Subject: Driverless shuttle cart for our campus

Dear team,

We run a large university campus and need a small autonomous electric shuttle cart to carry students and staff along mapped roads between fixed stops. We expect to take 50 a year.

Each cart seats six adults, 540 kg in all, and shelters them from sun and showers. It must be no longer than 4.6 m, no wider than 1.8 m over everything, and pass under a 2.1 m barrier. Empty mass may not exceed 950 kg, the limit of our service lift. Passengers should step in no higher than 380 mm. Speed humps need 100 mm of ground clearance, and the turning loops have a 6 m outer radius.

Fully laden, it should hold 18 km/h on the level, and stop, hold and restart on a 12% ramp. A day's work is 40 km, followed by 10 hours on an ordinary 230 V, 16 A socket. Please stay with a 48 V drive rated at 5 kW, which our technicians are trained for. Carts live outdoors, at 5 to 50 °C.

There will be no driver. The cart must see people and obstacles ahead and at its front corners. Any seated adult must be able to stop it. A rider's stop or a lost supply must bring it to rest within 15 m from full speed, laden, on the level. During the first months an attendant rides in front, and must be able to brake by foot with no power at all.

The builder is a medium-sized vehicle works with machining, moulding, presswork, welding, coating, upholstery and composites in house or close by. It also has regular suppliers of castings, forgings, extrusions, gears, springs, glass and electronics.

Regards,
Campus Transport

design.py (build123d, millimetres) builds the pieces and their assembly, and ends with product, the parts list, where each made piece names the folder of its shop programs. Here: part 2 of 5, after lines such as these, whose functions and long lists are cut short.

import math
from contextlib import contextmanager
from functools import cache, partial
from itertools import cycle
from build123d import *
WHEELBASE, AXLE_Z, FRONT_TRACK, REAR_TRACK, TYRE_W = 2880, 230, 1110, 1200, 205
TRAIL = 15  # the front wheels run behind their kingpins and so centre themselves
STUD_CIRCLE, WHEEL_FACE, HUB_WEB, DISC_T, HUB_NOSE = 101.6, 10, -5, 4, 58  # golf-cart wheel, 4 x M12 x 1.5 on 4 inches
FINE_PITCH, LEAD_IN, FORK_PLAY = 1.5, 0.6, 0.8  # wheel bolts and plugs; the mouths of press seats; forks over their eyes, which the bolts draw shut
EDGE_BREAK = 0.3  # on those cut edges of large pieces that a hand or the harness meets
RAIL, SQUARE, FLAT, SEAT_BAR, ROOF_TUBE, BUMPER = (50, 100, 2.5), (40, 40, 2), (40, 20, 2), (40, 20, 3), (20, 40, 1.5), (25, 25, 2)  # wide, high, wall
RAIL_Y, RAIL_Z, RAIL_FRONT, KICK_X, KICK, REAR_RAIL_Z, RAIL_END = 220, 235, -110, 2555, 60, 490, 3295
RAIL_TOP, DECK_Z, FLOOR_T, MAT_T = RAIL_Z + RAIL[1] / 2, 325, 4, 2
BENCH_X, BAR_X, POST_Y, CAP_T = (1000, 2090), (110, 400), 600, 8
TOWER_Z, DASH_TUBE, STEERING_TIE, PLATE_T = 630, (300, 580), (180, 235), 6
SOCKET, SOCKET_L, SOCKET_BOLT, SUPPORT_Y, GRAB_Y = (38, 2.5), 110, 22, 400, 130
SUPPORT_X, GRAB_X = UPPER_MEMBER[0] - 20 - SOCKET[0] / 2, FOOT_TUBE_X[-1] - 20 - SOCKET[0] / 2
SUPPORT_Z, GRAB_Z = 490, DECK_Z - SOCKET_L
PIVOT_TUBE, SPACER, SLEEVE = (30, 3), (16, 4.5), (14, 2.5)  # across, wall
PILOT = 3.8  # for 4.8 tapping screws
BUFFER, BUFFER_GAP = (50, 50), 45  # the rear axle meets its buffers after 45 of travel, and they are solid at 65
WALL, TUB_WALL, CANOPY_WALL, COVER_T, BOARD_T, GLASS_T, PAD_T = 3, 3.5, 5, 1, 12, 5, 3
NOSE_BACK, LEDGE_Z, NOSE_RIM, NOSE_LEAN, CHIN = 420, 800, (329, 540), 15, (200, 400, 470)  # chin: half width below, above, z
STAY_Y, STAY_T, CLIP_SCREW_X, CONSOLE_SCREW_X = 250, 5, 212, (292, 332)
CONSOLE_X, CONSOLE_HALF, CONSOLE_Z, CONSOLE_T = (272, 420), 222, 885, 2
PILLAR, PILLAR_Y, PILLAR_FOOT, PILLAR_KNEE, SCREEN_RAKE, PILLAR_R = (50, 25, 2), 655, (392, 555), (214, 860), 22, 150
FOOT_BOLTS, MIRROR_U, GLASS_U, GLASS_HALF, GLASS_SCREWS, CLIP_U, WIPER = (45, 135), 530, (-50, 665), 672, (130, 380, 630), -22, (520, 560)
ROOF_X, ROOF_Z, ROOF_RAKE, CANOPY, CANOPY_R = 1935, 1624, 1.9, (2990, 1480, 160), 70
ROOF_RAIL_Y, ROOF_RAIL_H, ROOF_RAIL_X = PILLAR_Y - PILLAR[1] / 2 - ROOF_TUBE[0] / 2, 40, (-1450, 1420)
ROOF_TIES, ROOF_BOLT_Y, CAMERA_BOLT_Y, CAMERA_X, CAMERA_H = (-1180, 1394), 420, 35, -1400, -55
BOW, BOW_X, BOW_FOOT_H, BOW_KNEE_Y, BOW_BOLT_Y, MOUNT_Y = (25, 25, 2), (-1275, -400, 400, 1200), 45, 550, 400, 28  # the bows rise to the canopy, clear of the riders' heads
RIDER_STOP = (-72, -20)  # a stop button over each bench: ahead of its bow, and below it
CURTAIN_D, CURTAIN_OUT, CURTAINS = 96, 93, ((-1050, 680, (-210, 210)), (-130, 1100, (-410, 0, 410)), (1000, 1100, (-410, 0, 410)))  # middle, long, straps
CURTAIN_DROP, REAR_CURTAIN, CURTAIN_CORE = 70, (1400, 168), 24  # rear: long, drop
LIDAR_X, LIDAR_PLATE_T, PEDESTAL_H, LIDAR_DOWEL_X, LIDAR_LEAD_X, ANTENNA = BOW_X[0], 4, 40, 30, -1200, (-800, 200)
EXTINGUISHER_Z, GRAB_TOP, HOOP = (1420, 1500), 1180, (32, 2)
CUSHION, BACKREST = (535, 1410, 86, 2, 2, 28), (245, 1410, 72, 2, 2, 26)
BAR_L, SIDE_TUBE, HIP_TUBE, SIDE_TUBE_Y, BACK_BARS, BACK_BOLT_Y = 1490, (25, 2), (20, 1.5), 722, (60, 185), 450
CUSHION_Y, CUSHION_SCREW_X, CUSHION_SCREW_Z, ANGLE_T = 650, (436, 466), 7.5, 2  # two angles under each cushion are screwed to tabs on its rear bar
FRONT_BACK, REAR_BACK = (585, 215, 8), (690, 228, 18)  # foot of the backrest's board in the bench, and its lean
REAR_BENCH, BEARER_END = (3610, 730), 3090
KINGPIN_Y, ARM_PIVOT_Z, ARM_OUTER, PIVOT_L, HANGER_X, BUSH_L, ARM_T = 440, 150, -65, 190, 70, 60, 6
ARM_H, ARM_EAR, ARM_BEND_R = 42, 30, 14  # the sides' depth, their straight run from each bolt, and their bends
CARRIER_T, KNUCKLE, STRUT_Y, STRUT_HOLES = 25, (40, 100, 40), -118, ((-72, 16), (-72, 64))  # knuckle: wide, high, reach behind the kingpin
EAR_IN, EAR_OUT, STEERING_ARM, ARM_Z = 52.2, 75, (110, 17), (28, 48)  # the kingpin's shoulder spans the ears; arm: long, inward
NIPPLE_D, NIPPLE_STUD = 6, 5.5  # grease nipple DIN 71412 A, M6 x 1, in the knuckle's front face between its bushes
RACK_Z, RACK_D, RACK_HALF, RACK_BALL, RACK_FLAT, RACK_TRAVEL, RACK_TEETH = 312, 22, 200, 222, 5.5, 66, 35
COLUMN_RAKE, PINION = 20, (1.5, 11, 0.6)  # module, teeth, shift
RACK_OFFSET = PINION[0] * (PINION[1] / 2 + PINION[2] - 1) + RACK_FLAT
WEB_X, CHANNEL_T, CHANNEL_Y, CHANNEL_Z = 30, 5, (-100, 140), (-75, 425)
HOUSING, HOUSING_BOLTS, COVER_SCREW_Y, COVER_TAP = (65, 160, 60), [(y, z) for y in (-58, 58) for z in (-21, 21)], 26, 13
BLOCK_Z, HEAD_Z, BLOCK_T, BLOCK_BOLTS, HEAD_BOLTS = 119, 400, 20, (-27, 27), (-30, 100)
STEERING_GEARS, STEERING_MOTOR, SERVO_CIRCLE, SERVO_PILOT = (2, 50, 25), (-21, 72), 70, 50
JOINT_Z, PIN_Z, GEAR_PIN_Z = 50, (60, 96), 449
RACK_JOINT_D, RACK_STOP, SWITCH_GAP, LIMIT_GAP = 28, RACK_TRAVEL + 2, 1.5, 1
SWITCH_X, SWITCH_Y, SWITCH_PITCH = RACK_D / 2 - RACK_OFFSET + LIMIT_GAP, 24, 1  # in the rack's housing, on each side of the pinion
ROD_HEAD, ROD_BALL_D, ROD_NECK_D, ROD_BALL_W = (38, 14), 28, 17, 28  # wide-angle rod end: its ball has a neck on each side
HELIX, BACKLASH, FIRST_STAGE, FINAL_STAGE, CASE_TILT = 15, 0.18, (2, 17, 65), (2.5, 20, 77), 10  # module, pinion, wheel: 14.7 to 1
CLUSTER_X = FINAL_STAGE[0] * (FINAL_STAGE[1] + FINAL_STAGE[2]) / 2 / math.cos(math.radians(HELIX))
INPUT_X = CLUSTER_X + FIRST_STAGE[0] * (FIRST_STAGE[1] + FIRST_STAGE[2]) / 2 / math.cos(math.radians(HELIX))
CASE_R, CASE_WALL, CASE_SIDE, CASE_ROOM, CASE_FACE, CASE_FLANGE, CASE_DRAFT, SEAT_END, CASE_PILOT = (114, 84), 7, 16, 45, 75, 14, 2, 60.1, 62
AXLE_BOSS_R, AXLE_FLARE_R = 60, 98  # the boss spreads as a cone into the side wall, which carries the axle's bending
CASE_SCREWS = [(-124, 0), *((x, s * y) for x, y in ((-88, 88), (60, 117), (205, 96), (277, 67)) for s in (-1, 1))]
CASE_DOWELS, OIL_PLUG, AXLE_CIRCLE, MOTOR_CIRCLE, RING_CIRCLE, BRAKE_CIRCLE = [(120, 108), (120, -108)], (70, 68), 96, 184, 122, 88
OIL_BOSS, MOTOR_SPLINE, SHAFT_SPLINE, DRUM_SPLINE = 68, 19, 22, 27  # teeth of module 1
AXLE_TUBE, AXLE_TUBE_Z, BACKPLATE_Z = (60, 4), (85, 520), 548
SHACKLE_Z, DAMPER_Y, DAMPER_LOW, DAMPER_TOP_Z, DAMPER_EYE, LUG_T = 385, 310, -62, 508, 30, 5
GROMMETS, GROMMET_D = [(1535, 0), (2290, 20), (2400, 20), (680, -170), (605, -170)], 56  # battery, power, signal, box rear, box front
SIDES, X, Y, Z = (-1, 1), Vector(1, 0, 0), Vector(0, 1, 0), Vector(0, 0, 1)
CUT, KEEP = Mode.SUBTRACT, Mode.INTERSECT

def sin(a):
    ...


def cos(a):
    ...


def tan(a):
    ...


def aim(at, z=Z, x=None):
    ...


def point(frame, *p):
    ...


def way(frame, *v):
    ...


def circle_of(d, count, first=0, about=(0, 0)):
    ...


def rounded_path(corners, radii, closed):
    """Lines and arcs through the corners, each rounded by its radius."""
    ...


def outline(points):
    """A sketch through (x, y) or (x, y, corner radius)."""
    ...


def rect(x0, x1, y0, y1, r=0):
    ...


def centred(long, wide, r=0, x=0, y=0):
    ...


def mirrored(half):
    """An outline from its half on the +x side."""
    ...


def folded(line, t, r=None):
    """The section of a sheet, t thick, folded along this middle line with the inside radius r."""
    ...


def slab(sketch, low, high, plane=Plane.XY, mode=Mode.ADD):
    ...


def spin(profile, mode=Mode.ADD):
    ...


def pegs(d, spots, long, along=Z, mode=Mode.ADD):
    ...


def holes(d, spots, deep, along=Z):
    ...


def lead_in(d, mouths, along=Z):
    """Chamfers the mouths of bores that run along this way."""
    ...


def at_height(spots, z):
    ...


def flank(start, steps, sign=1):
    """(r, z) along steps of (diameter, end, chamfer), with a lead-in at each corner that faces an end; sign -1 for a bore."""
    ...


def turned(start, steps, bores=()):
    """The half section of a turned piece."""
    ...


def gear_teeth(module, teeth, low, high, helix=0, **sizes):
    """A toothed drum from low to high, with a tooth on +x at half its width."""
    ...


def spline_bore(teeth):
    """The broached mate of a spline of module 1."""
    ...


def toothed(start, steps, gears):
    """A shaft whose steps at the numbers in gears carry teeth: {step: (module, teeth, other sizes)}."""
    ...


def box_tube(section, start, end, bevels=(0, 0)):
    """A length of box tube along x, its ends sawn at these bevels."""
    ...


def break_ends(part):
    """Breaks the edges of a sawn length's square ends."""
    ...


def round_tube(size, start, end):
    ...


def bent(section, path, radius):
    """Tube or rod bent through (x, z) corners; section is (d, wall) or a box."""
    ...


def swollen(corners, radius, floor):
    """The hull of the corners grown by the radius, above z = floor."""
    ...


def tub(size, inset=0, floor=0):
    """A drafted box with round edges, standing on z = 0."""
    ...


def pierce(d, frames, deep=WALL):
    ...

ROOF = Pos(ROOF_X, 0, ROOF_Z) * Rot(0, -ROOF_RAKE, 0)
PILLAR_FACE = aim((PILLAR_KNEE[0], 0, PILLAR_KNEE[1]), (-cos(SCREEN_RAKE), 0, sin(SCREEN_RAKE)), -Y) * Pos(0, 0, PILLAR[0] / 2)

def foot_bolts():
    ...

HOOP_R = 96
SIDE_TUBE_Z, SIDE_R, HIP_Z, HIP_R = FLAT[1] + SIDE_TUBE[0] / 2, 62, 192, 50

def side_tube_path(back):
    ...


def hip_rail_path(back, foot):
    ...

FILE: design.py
FRONT_HIP, REAR_HIP = hip_rail_path(FRONT_BACK, 255), hip_rail_path(REAR_BACK, 225)


def bent_piece(section, path, radius):
    with BuildPart() as part:
        bent(section, path, radius)
    return part.part


def make_side_tube():
    return bent_piece(SIDE_TUBE, side_tube_path(FRONT_BACK), SIDE_R)


def make_rear_side_tube():
    return bent_piece(SIDE_TUBE, side_tube_path(REAR_BACK), SIDE_R)


def make_hip_rail():
    return bent_piece(HIP_TUBE, FRONT_HIP, HIP_R)


def make_rear_hip_rail():
    return bent_piece(HIP_TUBE, REAR_HIP, HIP_R)


def crush_sleeve(long):
    """Welded through both walls of a tube, so that its bolt clamps solid steel"""
    with BuildPart() as part:
        round_tube(SLEEVE, -long, 0)
    return part.part


def make_short_sleeve():
    return crush_sleeve(FLAT[1])


def make_bar_sleeve():
    return crush_sleeve(SEAT_BAR[1] + TUB_WALL)  # it reaches through the shell to the post's cap


def make_pillar_sleeve():
    return crush_sleeve(PILLAR[1])


def make_bearer_sleeve():
    return crush_sleeve(SQUARE[1])


def tube_plug(section):
    d, wall = section
    with BuildPart() as part:
        spin([(0, -12), (d / 2 - wall - 1, -12), (d / 2 - wall + 0.02, -9), (d / 2 - wall + 0.02, 0), (d / 2, 0), (d / 2, 4, 2.5), (0, 4)])
    return part.part


def make_side_tube_plug():
    return tube_plug(SIDE_TUBE)


def make_hip_rail_plug():
    return tube_plug(HIP_TUBE)


def seat_bar(screw_y):
    with BuildPart() as part:
        box_tube(SEAT_BAR, -BAR_L / 2, BAR_L / 2)
        break_ends(part)
        holes(SLEEVE[0], [(s * screw_y, 0, -10) for s in SIDES], 20)
    return part.part


def make_seat_bar():
    return seat_bar(POST_Y)


def make_rear_seat_bar():
    return seat_bar(RAIL_Y)


def make_back_bar():
    with BuildPart() as part:
        box_tube(FLAT, -BAR_L / 2 + 10, BAR_L / 2 - 10)
        break_ends(part)
        holes(6.6, [(s * BACK_BOLT_Y, 0, 0) for s in SIDES], 10)
        holes(12, [(s * BACK_BOLT_Y, 0, -10) for s in SIDES], 10)  # the screw's head passes the rear wall
    return part.part


BEARER_HOLES = (BEARER_END, *(REAR_BENCH[0] - x for x in BAR_X))


def make_bearer():
    with BuildPart() as part:
        box_tube(SQUARE, -20, max(BEARER_HOLES) + 20 - BEARER_END)
        holes(SLEEVE[0], [(x - BEARER_END, 0, -20) for x in BEARER_HOLES], 40)
    return part.part


def board_outline(size):
    long, wide, _, along, across, r = size
    return centred(long - 2 * (COVER_T + BOARD_T * tan(along)) - 0.1, wide - 2 * (COVER_T + BOARD_T * tan(across)) - 0.1, r - COVER_T)


def pad_foam(size, pockets):
    with BuildPart() as part:
        add(tub(size, COVER_T, BOARD_T))
        for x in pockets:  # cored from below
            for y in (-520, -300, -90, 90, 300, 520):
                with Locations((x, y, BOARD_T)):
                    Cone(42, 36, size[2] - BOARD_T - 30, align=(Align.CENTER, Align.CENTER, Align.MIN), mode=CUT)
    return part.part


def pad_cover(size):
    with BuildPart() as part:  # vinyl, stapled round the board's edge
        add(tub(size))
        add(tub(size, COVER_T, -5), mode=CUT)
    return part.part


CUSHION_NUTS = [(x - CUSHION[0] / 2, s * (CUSHION_Y + 22)) for x in CUSHION_SCREW_X for s in SIDES]
CUSHION_MID = sum(CUSHION_SCREW_X) / 2


def make_cushion_tab():
    with BuildPart() as part:
        slab(rect(BAR_X[1] + SEAT_BAR[0] / 2, CUSHION_SCREW_X[1] + 12, 1, SEAT_BAR[1] - 1), 0, LUG_T)
        holes(6, [(x, CUSHION_SCREW_Z) for x in CUSHION_SCREW_X], LUG_T)
    return part.part


def make_cushion_angle():
    t, top, half = ANGLE_T, SEAT_BAR[1] - ANGLE_T / 2, CUSHION_SCREW_X[1] + 10 - CUSHION_MID
    with BuildPart() as part:
        slab(folded([(t / 2, 0.5), (t / 2, top), (32, top)], t), -half, half, Plane.YZ)
        holes(6.6, [(x - CUSHION_MID, 0, CUSHION_SCREW_Z) for x in CUSHION_SCREW_X], t, Y)
        holes(6.6, [(x - CUSHION_MID, CUSHION_NUTS[1][1] - CUSHION_Y, SEAT_BAR[1] - t) for x in CUSHION_SCREW_X], t)
    return part.part


def make_seat_board():
    with BuildPart() as part:
        slab(board_outline(CUSHION), 0, BOARD_T)
        holes(14.5, [(x - CUSHION[0] / 2, s * y) for x in BAR_X for y in (RAIL_Y, POST_Y) for s in SIDES], BOARD_T)  # over the bench's screw heads
        holes(8, CUSHION_NUTS, BOARD_T)
    return part.part


def make_seat_foam():
    return pad_foam(CUSHION, (-180, -60, 60, 180))


def make_seat_cover():
    return pad_cover(CUSHION)


BACK_NUTS = [(u - BACKREST[0] / 2, s * BACK_BOLT_Y) for u in BACK_BARS for s in SIDES]


def make_back_board():
    with BuildPart() as part:
        slab(board_outline(BACKREST), 0, BOARD_T)
        holes(8, BACK_NUTS, BOARD_T)
    return part.part


def make_back_foam():
    return pad_foam(BACKREST, (0,))


def make_back_cover():
    return pad_cover(BACKREST)


def make_drive_in_nut():
    with BuildPart() as part:
        spin([(3, -10), (4, -10), (4, 0), (9.5, 0), (9.5, 1.2), (3, 1.2)])
    return part.part


# ================================================================ pillars, windscreen and canopy
def on_roof_rail(x, z, lean=0):
    """Where a member through (x, z), leaning back so far, crosses the roof rail's middle."""
    rail = point(ROOF, 0, 0, ROOF_RAIL_H)
    rise = (rail.Z + (x - rail.X) * tan(ROOF_RAKE) - z) / (1 - tan(lean) * tan(ROOF_RAKE))
    return x + rise * tan(lean), z + rise


PILLAR_TOP, SUPPORT_TOP = on_roof_rail(*PILLAR_KNEE, SCREEN_RAKE), on_roof_rail(SUPPORT_X, SUPPORT_Z)
PILLAR_PATH = [PILLAR_FOOT, PILLAR_KNEE, (PILLAR_TOP[0] + 18 * sin(SCREEN_RAKE), PILLAR_TOP[1] + 18 * cos(SCREEN_RAKE))]
MIRROR_AT = (PILLAR_KNEE[0] + MIRROR_U * sin(SCREEN_RAKE), PILLAR_KNEE[1] + MIRROR_U * cos(SCREEN_RAKE))
SUPPORT_OUT = ROOF_RAIL_Y + ROOF_TUBE[0] / 2 + HOOP[0] / 2
SUPPORT_PATH = [(SUPPORT_Y, SUPPORT_Z), (SUPPORT_Y, 1010), (SUPPORT_OUT, 1350), (SUPPORT_OUT, SUPPORT_TOP[1] + 20)]


def make_pillar():
    with BuildPart() as part:
        bent(PILLAR, PILLAR_PATH, PILLAR_R)
        holes(SLEEVE[0], [(x, -15, z) for x, z in (*foot_bolts(), MIRROR_AT, PILLAR_TOP)], 30, Y)
        holes(PILOT, [point(PILLAR_FACE, 0, u, 0) for u in GLASS_SCREWS], 5, way(PILLAR_FACE, 0, 0, -1))
    return part.part


def make_roof_support():
    with BuildPart() as part:
        bent(HOOP, SUPPORT_PATH, HOOP_R)
        holes(8.5, [(SUPPORT_Y, -20, SUPPORT_Z + SOCKET_BOLT)], 40, Y)
        holes(9, [(SUPPORT_OUT - 20, 0, SUPPORT_TOP[1])], 40, X)
        holes(6.6, [(SUPPORT_OUT, -20, z) for z in EXTINGUISHER_Z], 40, Y)
    return part.part


def make_windscreen():
    low, high = GLASS_U
    with BuildPart() as part:
        slab(mirrored([(GLASS_HALF, low, 60), (GLASS_HALF, high, 20)]), 0, GLASS_T)
        holes(6.6, [(s * PILLAR_Y, u) for u in GLASS_SCREWS for s in SIDES] + [(s * STAY_Y, CLIP_U) for s in SIDES], GLASS_T)
        holes(10.5, [(-WIPER[0], WIPER[1])], GLASS_T)
    return part.part


def make_glazing_strip():
    with BuildPart() as part:
        slab(rect(-9, 9, GLASS_SCREWS[0] - 45, GLASS_U[1] - 10, 2), 0, PAD_T)
        holes(5.5, [(0, u) for u in GLASS_SCREWS], PAD_T)
    return part.part


def make_rubber_washer():
    with BuildPart() as part:
        round_tube((20, 6.7), 0, PAD_T)
    return part.part


def make_lamp_washer():
    with BuildPart() as part:
        round_tube((22, 5.9), 0, PAD_T)
    return part.part


def make_screen_clip():
    top, z = point(PILLAR_FACE, 0, CLIP_U + 18, -1.5), LEDGE_Z + 1.5
    with BuildPart() as part:
        slab(folded([(CLIP_SCREW_X + 20, z), (top.X - (top.Z - z) * tan(SCREEN_RAKE), z), (top.X, top.Z)], 3), -38, 38, Plane.XZ)
        pierce(6.6, [Pos(CLIP_SCREW_X, 0, z), PILLAR_FACE * Pos(0, CLIP_U, 0)], 3)
    return part.part


def make_wiper():
    with BuildPart() as part:
        pegs(10, [(0, 0, -22)], 22)
        spin([(0, 0), (14, 0), (14, 20, 4), (0, 20)])
        slab([(-5, 0), (5, 0), (-64, -260), (-72, -258)], 12, 17)
        slab([(-52, -90), (-44, -92), (-84, -430), (-92, -428)], 0.5, 13)
    return part.part


MIRROR_BALL = Vector(0, 40, 75)


def make_mirror_stalk():
    with BuildPart() as part:
        pegs(8, [(0, 0, -38)], 38)
        pegs(24, [(0, 0, 0)], 8)
        sweep(Plane.XY.offset(4) * Face(Wire.make_circle(5)), rounded_path([Vector(0, 0, 4), Vector(0, 0, MIRROR_BALL.Z), MIRROR_BALL], [0, 25, 0], False))
    return part.part


def make_mirror_head():
    with BuildPart() as part:
        slab(rect(-75, 75, 0, 110, 38), -18, 18, Plane.XZ)
        fillet(part.edges().group_by(Axis.Y)[0], 14)
        fillet(part.edges().group_by(Axis.Y)[-1], 4)
    return part.part


def canopy_buck(inset, floor):
    long, wide, high = CANOPY
    rows = ((-90, 62, 62, 62), (22, 72, 72, 72), (high - CANOPY_R, 170, 250, 250))  # height, then the steps in at front, rear and sides
    return swollen([(x, s * (wide / 2 - side), z) for z, front, rear, side in rows for x in (front - long / 2, long / 2 - rear) for s in SIDES], CANOPY_R - inset, floor)


CANOPY_BOLTS = [(x, s * BOW_BOLT_Y) for x in BOW_X for s in SIDES]
LIDAR_BOLTS = [(LIDAR_X, s * MOUNT_Y) for s in SIDES]


def make_canopy():
    under = CANOPY[2] - 2 * CANOPY_WALL
    with BuildPart() as part:
        add(canopy_buck(0, 0))
        add(canopy_buck(CANOPY_WALL, -5), mode=CUT)
        holes(9, at_height(CANOPY_BOLTS, under), 20)  # room for the plastic to grow
        holes(SPACER[0] + 4, at_height(LIDAR_BOLTS, under), 20)
        holes(10.5, at_height([(LIDAR_LEAD_X, 0), ANTENNA], under), 20)
    return part.part


STRAP_X = [x + strap for x, _, straps in CURTAINS for strap in straps]


def make_roof_rail():
    with BuildPart() as part:
        box_tube(ROOF_TUBE, *ROOF_RAIL_X)
        holes(SLEEVE[0], [(point(ROOF.inverse(), x, 0, z).X, -10, 0) for x, z in (PILLAR_TOP, SUPPORT_TOP)], 20, Y)
        holes(6.6, [(x, 0, -20) for x in STRAP_X], 40)
    return part.part


def make_roof_tie():
    half = ROOF_RAIL_Y - ROOF_TUBE[0] / 2
    with BuildPart() as part:
        box_tube(ROOF_TUBE, -half, half)
        holes(6.6, [(s * y, 0, -20) for y in (ROOF_BOLT_Y, CAMERA_BOLT_Y) for s in SIDES], 40)
    return part.part


BOW_TOP = CANOPY[2] - CANOPY_WALL
BOW_UNDER = BOW_TOP - BOW[1]
BOW_HALF = [(ROOF_RAIL_Y - ROOF_TUBE[0] / 2, BOW_FOOT_H), (BOW_KNEE_Y, BOW_FOOT_H), (BOW_KNEE_Y - (BOW_TOP - BOW[1] / 2 - BOW_FOOT_H), BOW_TOP - BOW[1] / 2)]
BOW_PATH, BUTTON_SCREWS = mirrored(BOW_HALF), [(0, s * 45) for s in SIDES]


def make_roof_bow():
    with BuildPart() as part:
        bent(BOW, BOW_PATH, 3 * BOW[0])
        holes(6.6, [(s * y, 0, BOW_UNDER) for y in (BOW_BOLT_Y, MOUNT_Y) for s in SIDES], BOW[1])
        holes(PILOT, [(y, x, BOW_UNDER) for x, y in BUTTON_SCREWS], BOW[2])
    return part.part


def make_canopy_spacer():
    with BuildPart() as part:  # through the canopy, so that the lidar stands on the steel bow
        round_tube(SPACER, 0, CANOPY_WALL)
    return part.part


def make_button_bracket():
    (x, z), t = RIDER_STOP, CONSOLE_T
    with BuildPart() as part:
        slab(folded([(BOW[0] / 2, -t / 2), (-20, -t / 2), (-20 + z, z - t / 2), (x - 26, z - t / 2)], t), -56, 56, Plane.XZ)
        holes(5.5, at_height(BUTTON_SCREWS, -t), t)
        holes(22.5, [(x, 0, z - t)], t)
    return part.part


def curtain(long, waists, drop):
    """A rolled curtain along x; its straps reach up and over to a tube whose underside is at the origin."""
    r, ends, core = CURTAIN_D / 2, long / 2, CURTAIN_CORE / 2 - drop
    radius = lambda x: r - 5 * max(math.exp(-((x - w) / 45) ** 2) for w in waists) - 2 - 2 * math.sin(x / 37)
    side = [(x, radius(x) - drop) for x in (-ends + long * k / 30 for k in range(31))]
    with BuildPart() as part:
        rim = [Edge.make_spline(side), Edge.make_line(side[-1], (ends, core)), Edge.make_line((ends, core), (-ends, core)), Edge.make_line((-ends, core), side[0])]
        revolve(Plane.XZ.offset(-CURTAIN_OUT) * Face(Wire(rim)), Axis((0, CURTAIN_OUT, -drop), X))
        for x in waists:
            revolve(Plane.XZ.offset(-CURTAIN_OUT) * outline(rect(x - 25, x + 25, 30 - drop, r - drop)), Axis((0, CURTAIN_OUT, -drop), X))
            slab(folded([(-12, -1), (CURTAIN_OUT - 4, -1), (CURTAIN_OUT - 4, r - 6 - drop)], 2, 6), x - 24, x + 24, Plane.YZ)
        holes(6.2, [(x, 0, -2) for x in waists], 2)
    return part.part


def make_front_curtain():
    return curtain(*CURTAINS[0][1:], CURTAIN_DROP)


def make_side_curtain():
    return curtain(*CURTAINS[1][1:], CURTAIN_DROP)


def make_rear_curtain():
    return curtain(REAR_CURTAIN[0], (-ROOF_BOLT_Y, ROOF_BOLT_Y), REAR_CURTAIN[1])


def make_curtain_cap():
    with BuildPart() as part:
        spin([(0, -20), (CURTAIN_CORE / 2 - 1, -20), (CURTAIN_CORE / 2 + 0.02, -17), (CURTAIN_CORE / 2 + 0.02, 0), (44, 0), (44, 13, 5), (0, 13)])
    return part.part


def make_extinguisher():
    low, high = EXTINGUISHER_Z
    with BuildPart() as part:
        spin([(0, -65), (45, -65, 6), (45, 125, 30), (14, 135), (14, 160), (0, 160)])
        slab(rect(40, 61, -10, 10), -20, high - low + 20)
        holes(6, [(61, 0, z - low) for z in EXTINGUISHER_Z], 14, -X)
    return part.part


# ================================================================ standard parts
THREAD_PITCH = {3: 0.5, 5: 0.8, 6: 1, 8: 1.25, 10: 1.5, 12: 1.75, 16: FINE_PITCH, 20: 2.5, 22: 1.5}
HEXAGON = {5: (8, 3.5, 4.7, 1.5), 6: (10, 4, 5.2, 1.8), 8: (13, 5.3, 6.8, 2.4), 10: (16, 6.4, 8.4, 3), 12: (18, 7.5, 10.8, 3.6), 20: (30, 12.5, 18, 6), 22: (30, 0, 6, 0)}  # flats, head, nut, insert
CAP_HEAD, WASHER = {5: 8.5, 6: 10, 8: 13, 10: 16}, {8: (8.4, 16, 1.6), 12: (13, 24, 2.5), 16: (17, 30, 3), 20: (21, 37, 3)}


def hexagon(flats):
    return circle_of(flats / cos(30), 6)


@cache
def make_fastener(code):
    """A screw, nut or washer by its catalogue name."""
    kind, size = code.split()
    d, long = (*(float(v) for v in size.lstrip("M").split("x")), 0)[:2]
    with BuildPart() as part:
        if kind == "TAPPING":
            spin([(0, -long), (0.5, -long), (d / 2, 0.8 * d - long), (d / 2, 0), (4.55, 0), (4.55, 2.3), (3, 4), (0, 4)])
        elif kind in ("ISO4032", "ISO7040", "ISO4035"):
            flats, _, high, insert = HEXAGON[d]
            slab(hexagon(flats), 0, d / 2 if kind == "ISO4035" else high)
            if kind == "ISO7040":
                pegs(0.9 * flats, [(0, 0, high)], insert)
            holes(d, [(0, 0)], 30)
        elif kind == "ISO7089":
            spin(rect(WASHER[d][0] / 2, WASHER[d][1] / 2, 0, WASHER[d][2]))
        elif kind == "ISO2338":
            spin(turned(0, [(d, long, d / 10)]))
        else:
            spin([(0, -long), (d / 2 - 0.6, -long), (d / 2, 0.6 - long), (d / 2, 0), (0, 0)])
            if kind == "ISO4017":
                slab(hexagon(HEXAGON[d][0]), 0, HEXAGON[d][1])
            elif kind == "ISO4762":
                pegs(CAP_HEAD[d], [(0, 0)], d)
                slab(hexagon(0.75 * d), d / 2, d, mode=CUT)
            elif kind == "ISO7380":
                spin([(0, 0), (0.875 * d, 0), (0.875 * d, 0.1 * d), (0.7 * d, 0.35 * d), (0.35 * d, 0.55 * d), (0, 0.55 * d)])
                slab(hexagon(0.6 * d), 0.2 * d, d, mode=CUT)
            elif kind == "ISO4026":
                slab(hexagon(d / 2), -0.6 * d, 0, mode=CUT)
            elif kind == "ISO7045":
                spin([(0, 0), (2.8, 0), (2.8, 1.1), (1.6, 2.4), (0, 2.4)])
    return part.part


def ring(bore, outside, wide, edge=0.0):
    with BuildPart() as part:
        spin(turned(0, [(outside, wide, edge)], [(bore, wide, edge)]))
    return part.part


BEARINGS = {"6205": (25, 33.6, 52, 15), "6206": (30, 40.3, 62, 16), "6301": (12, 19.5, 37, 12), "6002": (15, 20.4, 32, 9), "6008": (40, 49, 68, 15)}  # bore, inner ring, outside, wide


def make_inner_ring(size):
    return ring(*BEARINGS[size][:2], BEARINGS[size][3], 0.4)


def make_outer_ring(size):
    return ring(BEARINGS[size][1] + 0.5, *BEARINGS[size][2:], 0.4)  # in one with its balls and seals


def make_taper_ring(cone):
    """The cone with its rollers, or the cup, of a 32005."""
    with BuildPart() as part:
        spin([(12.5, 0, 0.6), (17, 0), (20.5, 15), (12.5, 15, 0.6)] if cone else [(17.05, 0), (23.5, 0, 0.6), (23.5, 15), (20.55, 15)])
    return part.part


EYE_W = 6


def make_cable_eye():
    return ring(10.1, 20, EYE_W)


def make_pivot_bush():
    with BuildPart() as part:
        spin(turned(-BUSH_L / 2, [(18, 2 - BUSH_L / 2), (24, BUSH_L / 2 - 2), (18, BUSH_L / 2)], [(12.3, BUSH_L / 2, 0)]))
    return part.part


PIVOT_SPACER = (18, 2.5)


def make_pivot_spacer():
    with BuildPart() as part:  # between the two bushes' sleeves, so that the bolt clamps them
        round_tube(PIVOT_SPACER, BUSH_L - PIVOT_L / 2, PIVOT_L / 2 - BUSH_L)
    return part.part


def make_flanged_bush():
    with BuildPart() as part:
        spin(turned(-16, [(20, 0), (30, 2, 0)], [(16.06, 2, 0.4)]))
    return part.part


def shoulder_screw(long):
    with BuildPart() as part:
        spin(turned(-long - 24, [(12, -long), (15.98, 0, 0.3), (24, 11)]))
        slab(hexagon(8), 5, 11, mode=CUT)
    return part.part


def make_kingpin():
    return shoulder_screw(150)


PEDAL_PIN_L = 50


def make_pedal_pin():
    return shoulder_screw(PEDAL_PIN_L)


def make_crank_pin():
    with BuildPart() as part:
        spin(turned(-23, [(8, -10), (9.98, 0, 0.3), (16, 7)]))
        slab(hexagon(5), 3, 7, mode=CUT)
    return part.part


def make_keeper_pin():
    return ring(1.8, 3, 18, 0.2)


def make_cable_adjuster():
    with BuildPart() as part:
        spin(turned(-25, [(10, 0)]))
        slab(hexagon(12), 0, 8)
        holes(5.6, [(0, 0, -25)], 33)
    return part.part


def make_spring_pin():
    return ring(3, 5, 24, 0.4)


CASTLE_NUT, SPLIT_PIN_Z = (24, 13, 19, 22, 4.5), 15.5  # DIN 935 M16: flats, hexagon, high, crown, slot


def make_castle_nut():
    flats, low, high, crown, slot = CASTLE_NUT
    with BuildPart() as part:
        slab(hexagon(flats), 0, low)
        pegs(crown, [(0, 0)], high)
        holes(16, [(0, 0)], high)
        with Locations(*(Pos(0, 0, high) * Rot(0, 0, 30 + 60 * k) for k in range(3))):
            Box(2 * flats, slot, 2 * (high - low), mode=CUT)
    return part.part


def make_split_pin():
    half = CASTLE_NUT[3] / 2
    with BuildPart() as part:  # with its eye, and its legs spread
        pegs(3.7, [(0, 0, -half - 2)], 2 * half + 4)
        pegs(7, [(0, -0.9, half + 4)], 1.8, Y)
        holes(3.4, [(0, -2, half + 4)], 4, Y)
        slab(mirrored([(7, -half - 0.3), (7, -half - 2)]), -1.5, 1.5, Plane.XZ)
    return part.part


def make_axle_buffer():
    d, high = BUFFER
    with BuildPart() as part:
        spin([(0, -high), (0.3 * d, -high, 8), (d / 2, -6), (d / 2, 0), (4, 0), (4, 14), (0, 14)])
    return part.part


def make_grommet():
    with BuildPart() as part:
        r = GROMMET_D / 2
        spin([(r - 4, -2), (r + 3, -2), (r + 3, 0), (r, 0), (r, FLOOR_T), (r + 3, FLOOR_T), (r + 3, FLOOR_T + 2), (r - 4, FLOOR_T + 2)])
    return part.part


# ================================================================ wheels
RIM_HALF, RIM_R = 89, 127  # 10 x 7 inch


def make_tyre():
    half = [(RIM_R, RIM_HALF - 10), (RIM_R, RIM_HALF), (141, RIM_HALF), (143, 96), (182, TYRE_W / 2 + 1.5, 120), (AXLE_Z - 3, 90, 30), (AXLE_Z, 58)]
    grooves = [p for z in (50, 18) for p in ((AXLE_Z, z + 3), (AXLE_Z - 5, z + 2), (AXLE_Z - 5, z - 2), (AXLE_Z, z - 3))]
    inside = [(AXLE_Z - 14, 84, 25), (175, 94, 60)]
    flip = lambda points: [(p[0], -p[1], *p[2:]) for p in points[::-1]]
    with BuildPart() as part:
        spin([*half, *grooves, *flip(grooves), *flip(half), *flip(inside), *inside])
    return part.part


BOLT_CONE = [(0, -DISC_T), (8.2 - DISC_T * tan(30), -DISC_T), (8.2 + 1.5 * tan(30), 1.5), (0, 1.5)]  # 60 degree seat


def bolt_cone():
    with BuildPart() as part:
        spin(BOLT_CONE)
    return part.part


def make_wheel_bolt():
    with BuildPart() as part:
        spin(turned(-19, [(12, 0)]))
        add(bolt_cone())
        slab(hexagon(19), 1.5, 10)
    return part.part


def make_rim():
    line = [(141, -RIM_HALF - 6), (139, -RIM_HALF - 1.5), (RIM_R - 1.5, -RIM_HALF - 1.5), (RIM_R - 1.5, -58), (111, -42), (111, 44), (RIM_R - 1.5, 62), (RIM_R - 1.5, RIM_HALF + 1.5), (139, RIM_HALF + 1.5), (141, RIM_HALF + 6)]
    with BuildPart() as part:
        spin(folded(line[1:-1], 3, 2))
        spin(folded([(34, WHEEL_FACE + DISC_T / 2), (94, WHEEL_FACE + DISC_T / 2), (111, 32)], DISC_T, 10))
        holes(13, circle_of(STUD_CIRCLE, 4, 45), 20)
        with Locations(*at_height(circle_of(STUD_CIRCLE, 4, 45), WHEEL_FACE + DISC_T)):
            add(bolt_cone(), mode=CUT)
        pegs(9, [(-118, 0, 53)], 30, (0.6, 0, 0.8))  # valve
    return part.part


def make_hub_cap():
    with BuildPart() as part:
        spin([(0.485 * HUB_NOSE, 2), (HUB_NOSE / 2 + 2, 2), (HUB_NOSE / 2 + 2, 82, 12), (0, 82), (0, 79), (0.485 * HUB_NOSE, 79, 9)])  # stretched 3% over the hub's nose
    return part.part


# ================================================================ front suspension
ARM_L = KINGPIN_Y + ARM_OUTER - RAIL_Y


ARM_INNER, ARM_TIP = ((wide + FORK_PLAY) / 2 for wide in (PIVOT_L, BUSH_L))  # half widths inside its two forks
ARM_SPLAY = math.degrees(math.atan2(ARM_INNER - ARM_TIP, ARM_L - 2 * ARM_EAR))


def make_lower_arm():
    half = lambda y: ARM_INNER + ARM_T / 2 - ARM_T / 2 / cos(ARM_SPLAY) - (y - ARM_EAR) * tan(ARM_SPLAY)
    with BuildPart() as part:  # the web of an H section, in the plane of both bolts
        slab(mirrored([(half(y), y) for y in (ARM_EAR + 8, ARM_L - ARM_EAR - 8)]), -ARM_T / 2, ARM_T / 2)
    return part.part


def make_arm_side():
    end, inner, tip = ARM_H / 2, ARM_INNER + ARM_T / 2, ARM_TIP + ARM_T / 2
    with BuildPart() as part:
        slab(folded([(inner, -end), (inner, ARM_EAR), (tip, ARM_L - ARM_EAR), (tip, ARM_L + end)], ARM_T, ARM_BEND_R), -end, end)
        slab(rect(-end, ARM_L + end, -end, end, 16), 0, 2 * inner, Plane.YZ, KEEP)
        holes(12.5, [(0, y, 0) for y in (0, ARM_L)], 2 * inner, X)
    return part.part


def make_kingpin_carrier():
    low = ARM_PIVOT_Z - AXLE_Z
    with BuildPart() as part:
        slab([(17, EAR_OUT, 3), (-40, EAR_OUT, 10), (-55, 84, 10), (-92, 84, 14), (-92, low - 23, 20), (-42, low - 23, 20), (-42, -EAR_OUT, 4), (17, -EAR_OUT, 3),
              (17, -EAR_IN, 2), (-48, -EAR_IN, 12), (-48, EAR_IN, 12), (17, EAR_IN, 2)], -CARRIER_T / 2, CARRIER_T / 2, Plane.YZ)
        holes(16.02, [(0, 0, -100)], 200)
        holes(12.5, [(-20, y, z) for y, z in STRUT_HOLES], 40, X)
        holes(24, [(-20, ARM_OUTER, low)], 40, X)
        lead_in(16.02, [(0, 0, EAR_OUT)], -Z)
        lead_in(24, [(CARRIER_T / 2, ARM_OUTER, low)], -X)
    return part.part


STRUT_TOP, STRUT_COIL = TOWER_Z - AXLE_Z, (190, 372, 40, 5)  # seats, radius and wire radius
STRUT_BODY, STRUT_ROD, STRUT_BUFFER_L, CLEVIS = (48, 290), 25, 47, (CARRIER_T + FORK_PLAY) / 2  # the buffer is met after 35 of travel, and is solid at 55


def make_strut():
    with BuildPart() as part:
        spin(turned(0, [(STRUT_BODY[0], STRUT_COIL[0] - 4), (96, STRUT_COIL[0]), STRUT_BODY, (STRUT_ROD, STRUT_COIL[1]), (96, STRUT_COIL[1] + 4), (70, STRUT_TOP), (12, STRUT_TOP + 24)]))
        for s in SIDES:
            slab(rect(0, 62, 0, 82, 6), *sorted((s * CLEVIS, s * (CLEVIS + 5))), Plane.YZ)
        holes(12.5, [(-20, y - STRUT_Y, z) for y, z in STRUT_HOLES], 40, X)
    return part.part


def make_strut_spring():
    low, high, r, wire = STRUT_COIL
    with BuildPart() as part:
        coil = Edge.make_helix((high - low - 2 * wire) / 6, high - low - 2 * wire, r, (0, 0, low + wire))
        sweep(Plane(coil @ 0, z_dir=coil % 0) * Face(Wire.make_circle(wire)), Wire([coil]), is_frenet=True)
    return part.part


def make_strut_buffer():
    top, bore = STRUT_COIL[1], STRUT_ROD / 2 - 0.25  # it grips the rod
    with BuildPart() as part:
        spin([(bore, top - STRUT_BUFFER_L), (17, top - STRUT_BUFFER_L), (24, top), (bore, top)])
    return part.part

def make_knuckle():
    side, high, reach = KNUCKLE
    with BuildPart() as part:
        slab(rect(-side / 2, reach, -side / 2, side / 2), -high / 2, high / 2)
        holes(20, [(0, 0, -high / 2)], high)
        for s in SIDES:
            lead_in(20, [(0, 0, s * high / 2)], -Z * s)
        holes(12, [(TRAIL, side / 2, 0)], 10, -Y)
        holes(NIPPLE_D, [(-side / 2, 0, 0)], side / 2, X)
    return part.part


def make_grease_nipple():
    with BuildPart() as part:  # its ball and passage are left out
        spin(turned(-NIPPLE_STUD, [(NIPPLE_D, 0), (5, 5), (6.5, 9.5, 1)]))
        slab(hexagon(7), 0, 3)
    return part.part


SPINDLE, HUB_NUT_Z = (-8, [(11.9, 0), (36, 20), (32, 33), (24.99, 121.5), (13, 125), (16, 152, 1.5)]), 33
SPINDLE_PIN_Z = FRONT_TRACK / 2 - KINGPIN_Y - KNUCKLE[0] / 2 + HUB_NUT_Z + SPLIT_PIN_Z


def make_spindle():
    with BuildPart() as part:
        spin(turned(*SPINDLE))
        holes(4, [(0, -10, SPINDLE_PIN_Z)], 20, Y)
    return part.part


def make_steering_arm():
    (long, inward), root = STEERING_ARM, KNUCKLE[2]
    with BuildPart() as part:
        slab([(root, -17), (long + 17, -inward - 18, 16), (long + 17, -inward + 16, 16), (root, 17)], 0, ARM_Z[1] - ARM_Z[0])
        holes(12.3, [(long, -inward)], ARM_Z[1] - ARM_Z[0])
    return part.part


FRONT_HUB = -69, [(64, HUB_WEB), (130, WHEEL_FACE), (HUB_NOSE, 40)], [(46.95, -47), (42, 15, 0), (46.95, 40)]  # 32005 cups, pressed in


def make_front_hub():
    with BuildPart() as part:
        spin(turned(*FRONT_HUB))
        holes(12, at_height(circle_of(STUD_CIRCLE, 4, 45), HUB_WEB), WHEEL_FACE - HUB_WEB)
    return part.part


def make_hub_seal():
    return ring(32, 47, 6, 0.4)


# ================================================================ steering
PINION_BEARING, PINION_ROOM = "6301", 30


def make_rack_housing():
    (deep, wide, high), (seat, wall) = HOUSING, BEARINGS[PINION_BEARING][2:]
    with BuildPart() as part:
        slab(rect(WEB_X - deep, WEB_X, -wide / 2, wide / 2), -high / 2, high / 2)
        spin([(0, -high / 2), *flank(-high / 2, [(seat, wall - high / 2, 0), (PINION_ROOM, high / 2 - wall, 0), (seat, high / 2, 0)], -1), (0, high / 2)], CUT)
        holes(25, [(-RACK_OFFSET, -wide / 2, 0)], wide, Y)
        holes(9, [(WEB_X - deep, y, z) for y, z in HOUSING_BOLTS], deep, X)
        holes(12, [(WEB_X, s * SWITCH_Y, 0) for s in SIDES], WEB_X + RACK_OFFSET, -X)  # M12 x 1 for the limit switches
        for s in SIDES:
            holes(5, [(0, j * COVER_SCREW_Y, s * high / 2) for j in SIDES], COVER_TAP, -Z * s)
            lead_in(seat, [(0, 0, s * high / 2)], -Z * s)
            lead_in(25, [(-RACK_OFFSET, s * wide / 2, 0)], -Y * s)
    return part.part


def make_bearing_cover():
    with BuildPart() as part:
        slab(centred(48, 68, 10), 0, 3)
        holes(26, [(0, 0)], 3)
        holes(5.5, [(0, s * COVER_SCREW_Y) for s in SIDES], 3)
    return part.part


BUSH_END = RACK_HALF - RACK_STOP - HOUSING[1] / 2  # the rack's joint stops on it, just past full lock
RACK_BUSH = -24, [(25.06, 0), (36, 14), (28, BUSH_END)], [(RACK_D + 0.12, BUSH_END)]
AIR_GROOVE = 4, 11.6  # wide, and from the axis: along the top of the bore, so that one boot breathes into the other


def make_rack_bush():
    with BuildPart() as part:
        spin(turned(*RACK_BUSH))
        slab(rect(0, AIR_GROOVE[1], -AIR_GROOVE[0] / 2, AIR_GROOVE[0] / 2), RACK_BUSH[0], BUSH_END, mode=CUT)
    return part.part


RACK_PITCH = math.pi * PINION[0]
RACK_FLAT_HALF = RACK_TRAVEL + SWITCH_Y - 1  # the round beyond the flat covers a limit switch at full lock


def make_rack():
    m, line = PINION[0], RACK_FLAT - PINION[0]
    gap = [(line + h, s * (RACK_PITCH / 4 + 0.04 + h * tan(20))) for s in SIDES for h in (-1.25 * m, m)[::s]]
    with BuildPart() as part:
        pegs(RACK_D, [(0, 0, -RACK_HALF)], 2 * RACK_HALF)
        slab(rect(RACK_FLAT, RACK_D, -RACK_FLAT_HALF, RACK_FLAT_HALF), -RACK_D, RACK_D, Plane.XZ, CUT)
        extrude([Plane.XZ.offset(-RACK_D) * outline([(x, z + RACK_PITCH * (k - RACK_TEETH // 2)) for x, z in gap]) for k in range(RACK_TEETH)], 2 * RACK_D, dir=-Y, mode=CUT)
        for s in SIDES:
            holes(12, [(0, 0, s * RACK_HALF)], 20, -Z * s)
    return part.part


STEERING_PINION = -30, [(12.01, -18), (14.4, -16, 0), (20.8, 16, 0), (14.4, 18, 0), (12.01, JOINT_Z + 19)]


def make_steering_pinion():
    with BuildPart() as part:
        toothed(*STEERING_PINION, {2: (*PINION[:2], {"shift": PINION[2]})})
        holes(5, [(-10, 0, PIN_Z[0])], 20, X)
    return part.part


def make_universal_joint():
    with BuildPart() as part:
        spin(turned(0, [(25, 20), (21, 24), (25, 32), (21, 36), (25, 56)]))
        holes(12.04, [(0, 0, 0), (0, 0, 36)], 20)
        holes(5, [(-15, 0, z - JOINT_Z) for z in PIN_Z], 30, X)
    return part.part


COLUMN_SHAFT = JOINT_Z + 37, [(11.96, BLOCK_Z - 8), (15, BLOCK_Z + BLOCK_T), (20, HEAD_Z), (15, GEAR_PIN_Z + 10)]


def make_steering_column():
    with BuildPart() as part:
        spin(turned(*COLUMN_SHAFT))
        holes(5, [(-10, 0, z) for z in (PIN_Z[1], GEAR_PIN_Z)], 20, X)
    return part.part


COLUMN_SEAT = 31.99  # 6002 outer ring, pressed in


def make_column_block():
    with BuildPart() as part:
        slab(rect(-30, WEB_X, -40, 40), 0, BLOCK_T)
        holes(27, [(0, 0)], BLOCK_T)
        holes(COLUMN_SEAT, [(0, 0, BLOCK_T - 9.1)], 10)
        lead_in(COLUMN_SEAT, [(0, 0, BLOCK_T)], -Z)
        holes(8, [(WEB_X, y, BLOCK_T / 2) for y in BLOCK_BOLTS], 20, -X)
    return part.part


def make_column_head():
    with BuildPart() as part:
        slab(rect(-70, WEB_X, -45, 120), 0, BLOCK_T)
        holes(27, [(0, 0)], BLOCK_T)
        holes(COLUMN_SEAT, [(0, 0)], 9.1)
        holes(SERVO_PILOT + 0.05, [STEERING_MOTOR], BLOCK_T)
        lead_in(COLUMN_SEAT, [(0, 0)])
        lead_in(SERVO_PILOT + 0.05, [STEERING_MOTOR])
        holes(5.5, circle_of(SERVO_CIRCLE, 4, 45, STEERING_MOTOR), BLOCK_T)
        holes(8, [(WEB_X, y, BLOCK_T / 2) for y in HEAD_BOLTS], 20, -X)
    return part.part


GEAR_Z = HEAD_Z + 27
COLUMN_GEAR = 0, [(STEERING_GEARS[0] * (STEERING_GEARS[1] + 2), 15, 0), (26, 30)], [(15.05, 30)]
MOTOR_GEAR = 0, [(STEERING_GEARS[0] * (STEERING_GEARS[2] + 2), 18, 0)], [(16.02, 18)]
SERVO_KEY = (5.12, 10.4)  # DIN 6885, 5 x 5 on a 16 shaft


def gear_wheel(blank, module, teeth, helix=0, backlash=0.14):
    """Teeth on the blank's first step, any hub after it, and the bore through both."""
    start, steps, bores = blank
    gear_teeth(module, teeth, start, steps[0][1], helix, backlash=backlash)
    if steps[1:]:
        spin([(0, steps[0][1]), (steps[1][0] / 2, steps[0][1]), *flank(start, steps)[-2:], (0, steps[-1][1])])
    spin([(0, start), *flank(start, bores, -1), (0, bores[-1][1])], CUT)


def make_column_gear():
    with BuildPart() as part:
        gear_wheel(COLUMN_GEAR, *STEERING_GEARS[:2])
        holes(5, [(-15, 0, GEAR_PIN_Z - GEAR_Z)], 30, X)
    return part.part


def make_motor_gear():
    with BuildPart() as part:
        gear_wheel(MOTOR_GEAR, STEERING_GEARS[0], STEERING_GEARS[2])
        slab(rect(0, SERVO_KEY[1], -SERVO_KEY[0] / 2, SERVO_KEY[0] / 2), 0, 18, mode=CUT)
    return part.part


def make_servo_case():
    with BuildPart() as part:
        spin([(0, 4), (SERVO_PILOT / 2 - 0.5, 4), (SERVO_PILOT / 2, 3.5), (SERVO_PILOT / 2, 0), (40, 0), (40, -75), (0, -75)])
        slab(centred(80, 80, 12), -215, -75)
        slab(rect(-58, -40, -18, 18, 3), -205, -165)  # plugs
        holes(22.4, [(0, 0, -40)], 50)
        holes(5, circle_of(SERVO_CIRCLE, 4, 45), 14, -Z)
    return part.part


def servo_shaft(shoulder, end):
    with BuildPart() as part:
        spin(turned(-39.8, [(22, shoulder), (16, end)]))
        slab(rect(0, 10, -2.5, 2.5), shoulder + 1, end - 1)
        holes(6, [(0, 0, end)], 16, -Z)
    return part.part


def make_steering_servo_shaft():
    return servo_shaft(GEAR_Z - HEAD_Z - 1.5, GEAR_Z - HEAD_Z + 16)


CRANK_SEAT, CRANK_T = 10, 20


def make_brake_servo_shaft():
    return servo_shaft(CRANK_SEAT, CRANK_SEAT + CRANK_T - 0.5)


def make_end_washer():
    return ring(6.6, 22, 2)


def make_rack_joint():
    reach = RACK_BALL - RACK_HALF
    with BuildPart() as part:
        spin(turned(-14, [(12, 0), (RACK_JOINT_D, reach + 6)]))
        with Locations((0, 0, reach)):
            Sphere(10.05, mode=CUT)
        spin([(0, reach), (7, reach), (9.5, reach + 6), (0, reach + 6)], CUT)
    return part.part


TIE_ROD_L = KINGPIN_Y - STEERING_ARM[1] - RACK_BALL


def make_tie_rod():
    with BuildPart() as part:
        Sphere(10)
        spin(turned(0, [(10, 30), (12, TIE_ROD_L - 28)]))
    return part.part


def make_rod_end():
    with BuildPart() as part:
        pegs(ROD_HEAD[0], [(0, 0, -ROD_HEAD[1] / 2)], ROD_HEAD[1])
        pegs(19, [(-50, 0, 0)], 26, X)
        with Locations(aim((-24, 0, 0), X)):
            Cone(9.5, 6, 8, align=(Align.CENTER, Align.CENTER, Align.MIN))
        Sphere(ROD_BALL_D / 2 + 0.05, mode=CUT)
        holes(12, [(-50, 0, 0)], 26, X)
    return part.part


def make_rod_end_ball():
    with BuildPart() as part:
        Sphere(ROD_BALL_D / 2)
        pegs(ROD_NECK_D, [(0, 0, -ROD_BALL_W / 2)], ROD_BALL_W)
        holes(12.05, [(0, 0, -ROD_BALL_W)], 2 * ROD_BALL_W)
    return part.part


ROD_SPACER_L = RACK_Z - ROD_BALL_W / 2 - AXLE_Z - ARM_Z[1]
ROD_SPACER = 0, [(26, ROD_SPACER_L)], [(12.3, ROD_SPACER_L, 0.2)]


def make_rod_spacer():
    with BuildPart() as part:
        spin(turned(*ROD_SPACER))
    return part.part


BOOT_L, BOOT_COLLAR_D, BOOT_FOLDS, BOOT_CLIP_W = RACK_BALL - HOUSING[1] / 2 - 6, 39, 12, 7
BOOT_CLIP_Z = 4, BOOT_L - 9


def make_rack_boot():
    folds = [(15 + 7 * (k % 2), 17 + (BOOT_L - 31) * k / (2 * BOOT_FOLDS)) for k in range(2 * BOOT_FOLDS + 1)]
    collar, grip = BOOT_COLLAR_D / 2, RACK_JOINT_D / 2 - 0.25
    with BuildPart() as part:
        spin([(17.5, 2), (collar, 2), (collar, 15), *((r + 1.5, z) for r, z in folds), (collar, BOOT_L - 11), (collar, BOOT_L), (grip, BOOT_L), (grip, BOOT_L - 11), *folds[::-1], (17.5, 14)])
    return part.part


def make_boot_clip():
    with BuildPart() as part:  # its ear is left off
        round_tube((BOOT_COLLAR_D + 1.2, 0.6), 0, BOOT_CLIP_W)
    return part.part


SWITCH_L = 50


def make_limit_switch():
    with BuildPart() as part:
        spin(turned(0, [(12, SWITCH_L)]))
    return part.part


def make_switch_nut():
    with BuildPart() as part:
        slab(hexagon(17), 0, 4)
        holes(12, [(0, 0)], 4)
    return part.part


# ================================================================ transaxle
def tip_d(module, teeth):
    return round(module * (teeth / cos(HELIX) + 2), 1)


def hull(big, small):
    """The outline round the differential and the input shaft."""
    lean = math.degrees(math.asin((big - small) / INPUT_X))
    a, b = Vector(big * sin(lean), big * cos(lean)), Vector(INPUT_X + small * sin(lean), small * cos(lean))
    flip = lambda p: Vector(p.X, -p.Y)
    return Face(Wire([Edge.make_three_point_arc(a, (-big, 0), flip(a)), Edge.make_line(flip(a), flip(b)), Edge.make_three_point_arc(flip(b), (INPUT_X + small, 0), b), Edge.make_line(b, a)]))


MOTOR_SCREWS, AXLE_SCREWS, AXLE_TAP, CLUSTER_BOSS = circle_of(MOTOR_CIRCLE, 3, 0, (INPUT_X, 0)), circle_of(AXLE_CIRCLE, 6), 24, 70
CASE_BOSSES = [((0, 0), AXLE_BOSS_R, CASE_FACE), ((CLUSTER_X, 0), 36, CLUSTER_BOSS), ((INPUT_X, 0), 42, CASE_FACE), (OIL_PLUG, 13, OIL_BOSS)]  # place, radius, top


def cone(spot, r, low, high, mode=Mode.ADD):
    with Locations((*spot, low)):
        Cone(r + (high - low) * tan(CASE_DRAFT), r, high - low, align=(Align.CENTER, Align.CENTER, Align.MIN), mode=mode)


def case_room():
    with BuildPart() as room:
        extrude(hull(*(r - CASE_WALL for r in CASE_R)), CASE_ROOM, taper=CASE_DRAFT)
        fillet(room.edges().group_by(Axis.Z)[-1], 4)
    return room.part


def case_outside(stock=0):
    """A half of the gear case before its core, with this much stock on the faces that are machined."""
    big, small = CASE_R
    rim = hull(big + 20, small + 24) & outline([(-200, -83.5), (-200, 83.5), (400, 189), (400, -189)])  # flats for ground clearance
    with BuildPart() as shell:
        extrude(hull(big, small), CASE_ROOM + CASE_SIDE, taper=CASE_DRAFT)
        fillet(shell.edges().group_by(Axis.Z)[-1], 10)
    with BuildPart() as part:
        extrude(rim.faces()[0], CASE_FLANGE, dir=Z, taper=CASE_DRAFT)
        add(shell.part)
        for spot, r, top in CASE_BOSSES:
            cone(spot, r, CASE_ROOM + 1, top + stock * (top != CLUSTER_BOSS))
        spin([(0, CASE_ROOM + CASE_SIDE - 1), (AXLE_FLARE_R, CASE_ROOM + CASE_SIDE - 1), (AXLE_BOSS_R - 2, CASE_FACE - 1), (0, CASE_FACE - 1)])
        for k in range(3):  # ribs out to the motor's screws
            rib = Pos(INPUT_X, 0, CASE_FLANGE - 1) * Rot(0, 0, 120 * k) * outline(rect(25, MOTOR_CIRCLE / 2 + 13, -13, 13, 12))
            extrude(rib, CASE_FACE + stock - CASE_FLANGE + 1, dir=Z, taper=CASE_DRAFT)
    return part.part


def case_seats(motor):
    """Stepped bores from inside: place, then (diameter, end) outward."""
    seal = lambda bearing: [(bearing - 0.02, SEAT_END), (bearing - 8, 62), (40, CASE_FACE - 4), (CASE_PILOT, CASE_FACE)]
    blind = [(52 - 0.02, SEAT_END), (44, 62)]
    return [((0, 0), seal(68)), ((CLUSTER_X, 0), blind), ((INPUT_X, 0), seal(52) if motor else blind)]


def case_half(motor):
    with BuildPart() as part:
        add(case_outside())
        chamfer([edge for face in part.faces().filter_by(Axis.Z) if round(face.center().Z) in (0, OIL_BOSS, CASE_FACE) for edge in face.outer_wire().edges()], EDGE_BREAK)
        add(case_room(), mode=CUT)
        for spot, steps in case_seats(motor):
            for (d, end), start in zip(steps, (CASE_ROOM, *(s[1] for s in steps))):
                holes(d, [(*spot, start)], end - start)
            lead_in(steps[0][0], [(*spot, CASE_ROOM)])
            for d, end in steps[2:]:
                lead_in(d, [(*spot, end)], -Z)
        holes(8 if motor else 9, CASE_SCREWS, CASE_FLANGE)
        holes(6, CASE_DOWELS, CASE_FLANGE)
        lead_in(6, CASE_DOWELS)
        holes(10, at_height(AXLE_SCREWS, CASE_FACE), AXLE_TAP, -Z)
        if motor:
            holes(8, at_height(MOTOR_SCREWS, CASE_FACE), 19, -Z)
        holes(12, [(*OIL_PLUG, CASE_ROOM)], OIL_BOSS - CASE_ROOM)  # high on the motor side for the breather, at the oil's level on the other
    return part.part


def case_plug(vented):
    with BuildPart() as part:
        spin(turned(-14, [(12, 0), (19, 2, 0), *[(14, 20, 2)] * vented]))
        slab(hexagon(16), 2, 9)
    return part.part


def make_motor_side_case():
    return case_half(True)


def make_plain_side_case():
    return case_half(False)


INPUT_SHAFT = -60, [(25.01, -CASE_ROOM), (30, 8), (tip_d(*FIRST_STAGE[:2]), 36, 0), (30, CASE_ROOM), (25.01, 72), (MOTOR_SPLINE - 2.6, 84), (MOTOR_SPLINE + 2, 106, 0)]
CLUSTER_SHAFT = -60, [(25.01, -CASE_ROOM), (32, -38), (tip_d(*FINAL_STAGE[:2]), -6, 0), (38, 10), (30.03, CASE_ROOM), (25.01, 60)]
CLUSTER_WHEEL = 10, [(tip_d(FIRST_STAGE[0], FIRST_STAGE[2]), 34, 0)], [(30, 34)]
RING_GEAR = -36, [(tip_d(FINAL_STAGE[0], FINAL_STAGE[2]), -8, 0)], [(164, -18), (100.03, -8)]
WHEEL_KEY, KEY_FLOOR, WHEEL_KEYWAY = (8, 7, 12, 32), 11, (8.04, 18.3)  # DIN 6885: wide, high, from, to
HALF_SHAFT = 14, [(SHAFT_SPLINE + 2, 38, 0), (SHAFT_SPLINE - 2.6, 50), (24.98, 80), (35, 552), (30.01, 585), (DRUM_SPLINE - 2.6, 597), (DRUM_SPLINE + 2, 632.5, 0), (16.4, 637), (20, 668, 1.8)]
HALF_SHAFT_SPLINES = {0: SHAFT_SPLINE, 6: DRUM_SPLINE}  # by step


def make_input_shaft():
    with BuildPart() as part:
        toothed(*INPUT_SHAFT, {2: (*FIRST_STAGE[:2], {"helix": HELIX, "backlash": BACKLASH}), 6: (1, MOTOR_SPLINE, {"backlash": 0.06})})
    return part.part


def key_outline(play=0.0):
    return rect(WHEEL_KEY[2] - play, WHEEL_KEY[3] + play, -WHEEL_KEY[0] / 2, WHEEL_KEY[0] / 2, WHEEL_KEY[0] / 2)


KEY_PLANE = Plane((0, 0, 0), Z, X)


def make_cluster_shaft():
    with BuildPart() as part:
        toothed(*CLUSTER_SHAFT, {2: (*FINAL_STAGE[:2], {"helix": -HELIX, "backlash": BACKLASH})})
        slab(key_outline(0.1), KEY_FLOOR, 20, KEY_PLANE, CUT)
    return part.part


def make_wheel_key():
    with BuildPart() as part:
        slab(key_outline(), KEY_FLOOR, KEY_FLOOR + WHEEL_KEY[1], KEY_PLANE)
    return part.part


def make_cluster_wheel():
    with BuildPart() as part:
        gear_wheel(CLUSTER_WHEEL, FIRST_STAGE[0], FIRST_STAGE[2], -HELIX, BACKLASH)
        slab(rect(0, WHEEL_KEYWAY[1], -WHEEL_KEYWAY[0] / 2, WHEEL_KEYWAY[0] / 2), 0, 40, mode=CUT)
    return part.part


def make_ring_gear():
    with BuildPart() as part:
        gear_wheel(RING_GEAR, FINAL_STAGE[0], FINAL_STAGE[2], HELIX, BACKLASH)
        holes(9, at_height(circle_of(RING_CIRCLE, 8), -18), 10)
    return part.part


def make_differential_carrier():
    with BuildPart() as part:
        spin(turned(-60, [(40.01, -CASE_ROOM), (48, -43), (100, 43), (48, CASE_ROOM), (40.01, 60)], [(26, 60)]))
        slab(rect(-37, 37, -60, 60), -38, 38, mode=CUT)
        spin(rect(46, 70, -8, 4))
        pegs(14, [(-40, 0, 0)], 80, X)  # cross pin
        holes(8, at_height(circle_of(RING_CIRCLE, 8), -8), 12)
    return part.part


def make_side_gear():
    with BuildPart() as part:
        spin([(0, 12), (18, 12), (33, 27), (33, 33), (24, 37.8), (0, 37.8)])
        slab(spline_bore(SHAFT_SPLINE), 12, 38, mode=CUT)
    return part.part


def make_bevel_pinion():
    with BuildPart() as part:
        spin([(7.05, 18.5), (12, 18.5), (26, 32.5), (20, 36.8), (7.05, 36.8)])
    return part.part


def make_shaft_seal():
    return ring(25, 40, 7, 0.4)


def make_half_shaft():
    with BuildPart() as part:
        toothed(*HALF_SHAFT, {k: (1, teeth, {"backlash": 0.06}) for k, teeth in HALF_SHAFT_SPLINES.items()})
    return part.part


AXLE_BORE = AXLE_TUBE[0] - 2 * AXLE_TUBE[1]
AXLE_FLANGE = CASE_FACE - 3.5, [(CASE_PILOT - 0.06, CASE_FACE), (118, AXLE_TUBE_Z[0]), (AXLE_BORE - 0.4, AXLE_TUBE_Z[0] + 8)], [(38, AXLE_TUBE_Z[0] + 8)]
BEARING_HOUSING = AXLE_TUBE_Z[1] - 8, [(AXLE_BORE - 0.4, AXLE_TUBE_Z[1]), (72, BACKPLATE_Z - 10), (103, BACKPLATE_Z), (72, 575)], [(44, 550), (55, 552, 0), (62, 568.05, 0), (65, 570.2, 0), (62, 575)]


def make_axle_flange():
    with BuildPart() as part:
        spin(turned(*AXLE_FLANGE))
        holes(11, at_height(AXLE_SCREWS, CASE_FACE), 10)
    return part.part


def make_axle_tube():
    with BuildPart() as part:
        round_tube(AXLE_TUBE, *AXLE_TUBE_Z)
    return part.part


def make_bearing_housing():
    with BuildPart() as part:
        spin(turned(*BEARING_HOUSING))
        holes(8, at_height(circle_of(BRAKE_CIRCLE, 4, 45), BACKPLATE_Z - 10), 10)
    return part.part


def make_snap_ring():
    with BuildPart() as part:
        spin(rect(27.5, 32.5, 0, 2))
        slab(rect(0, 35, -5, 5), 0, 2, mode=CUT)
    return part.part


DRUM_SPACER = 568, [(40, REAR_TRACK / 2 + HUB_WEB)], [(30.2, REAR_TRACK / 2 + HUB_WEB)]
DRUM = -47, [(176, WHEEL_FACE, 1.5), (HUB_NOSE, 36)], [(160, HUB_WEB), (DRUM_SPLINE - 2.4, 36, 0)]


def make_drum_spacer():
    with BuildPart() as part:
        spin(turned(*DRUM_SPACER))
    return part.part


def make_brake_drum():
    with BuildPart() as part:
        spin(turned(*DRUM))
        slab(spline_bore(DRUM_SPLINE), HUB_WEB, 36, mode=CUT)
        holes(12, at_height(circle_of(STUD_CIRCLE, 4, 45), HUB_WEB), WHEEL_FACE - HUB_WEB)
    return part.part
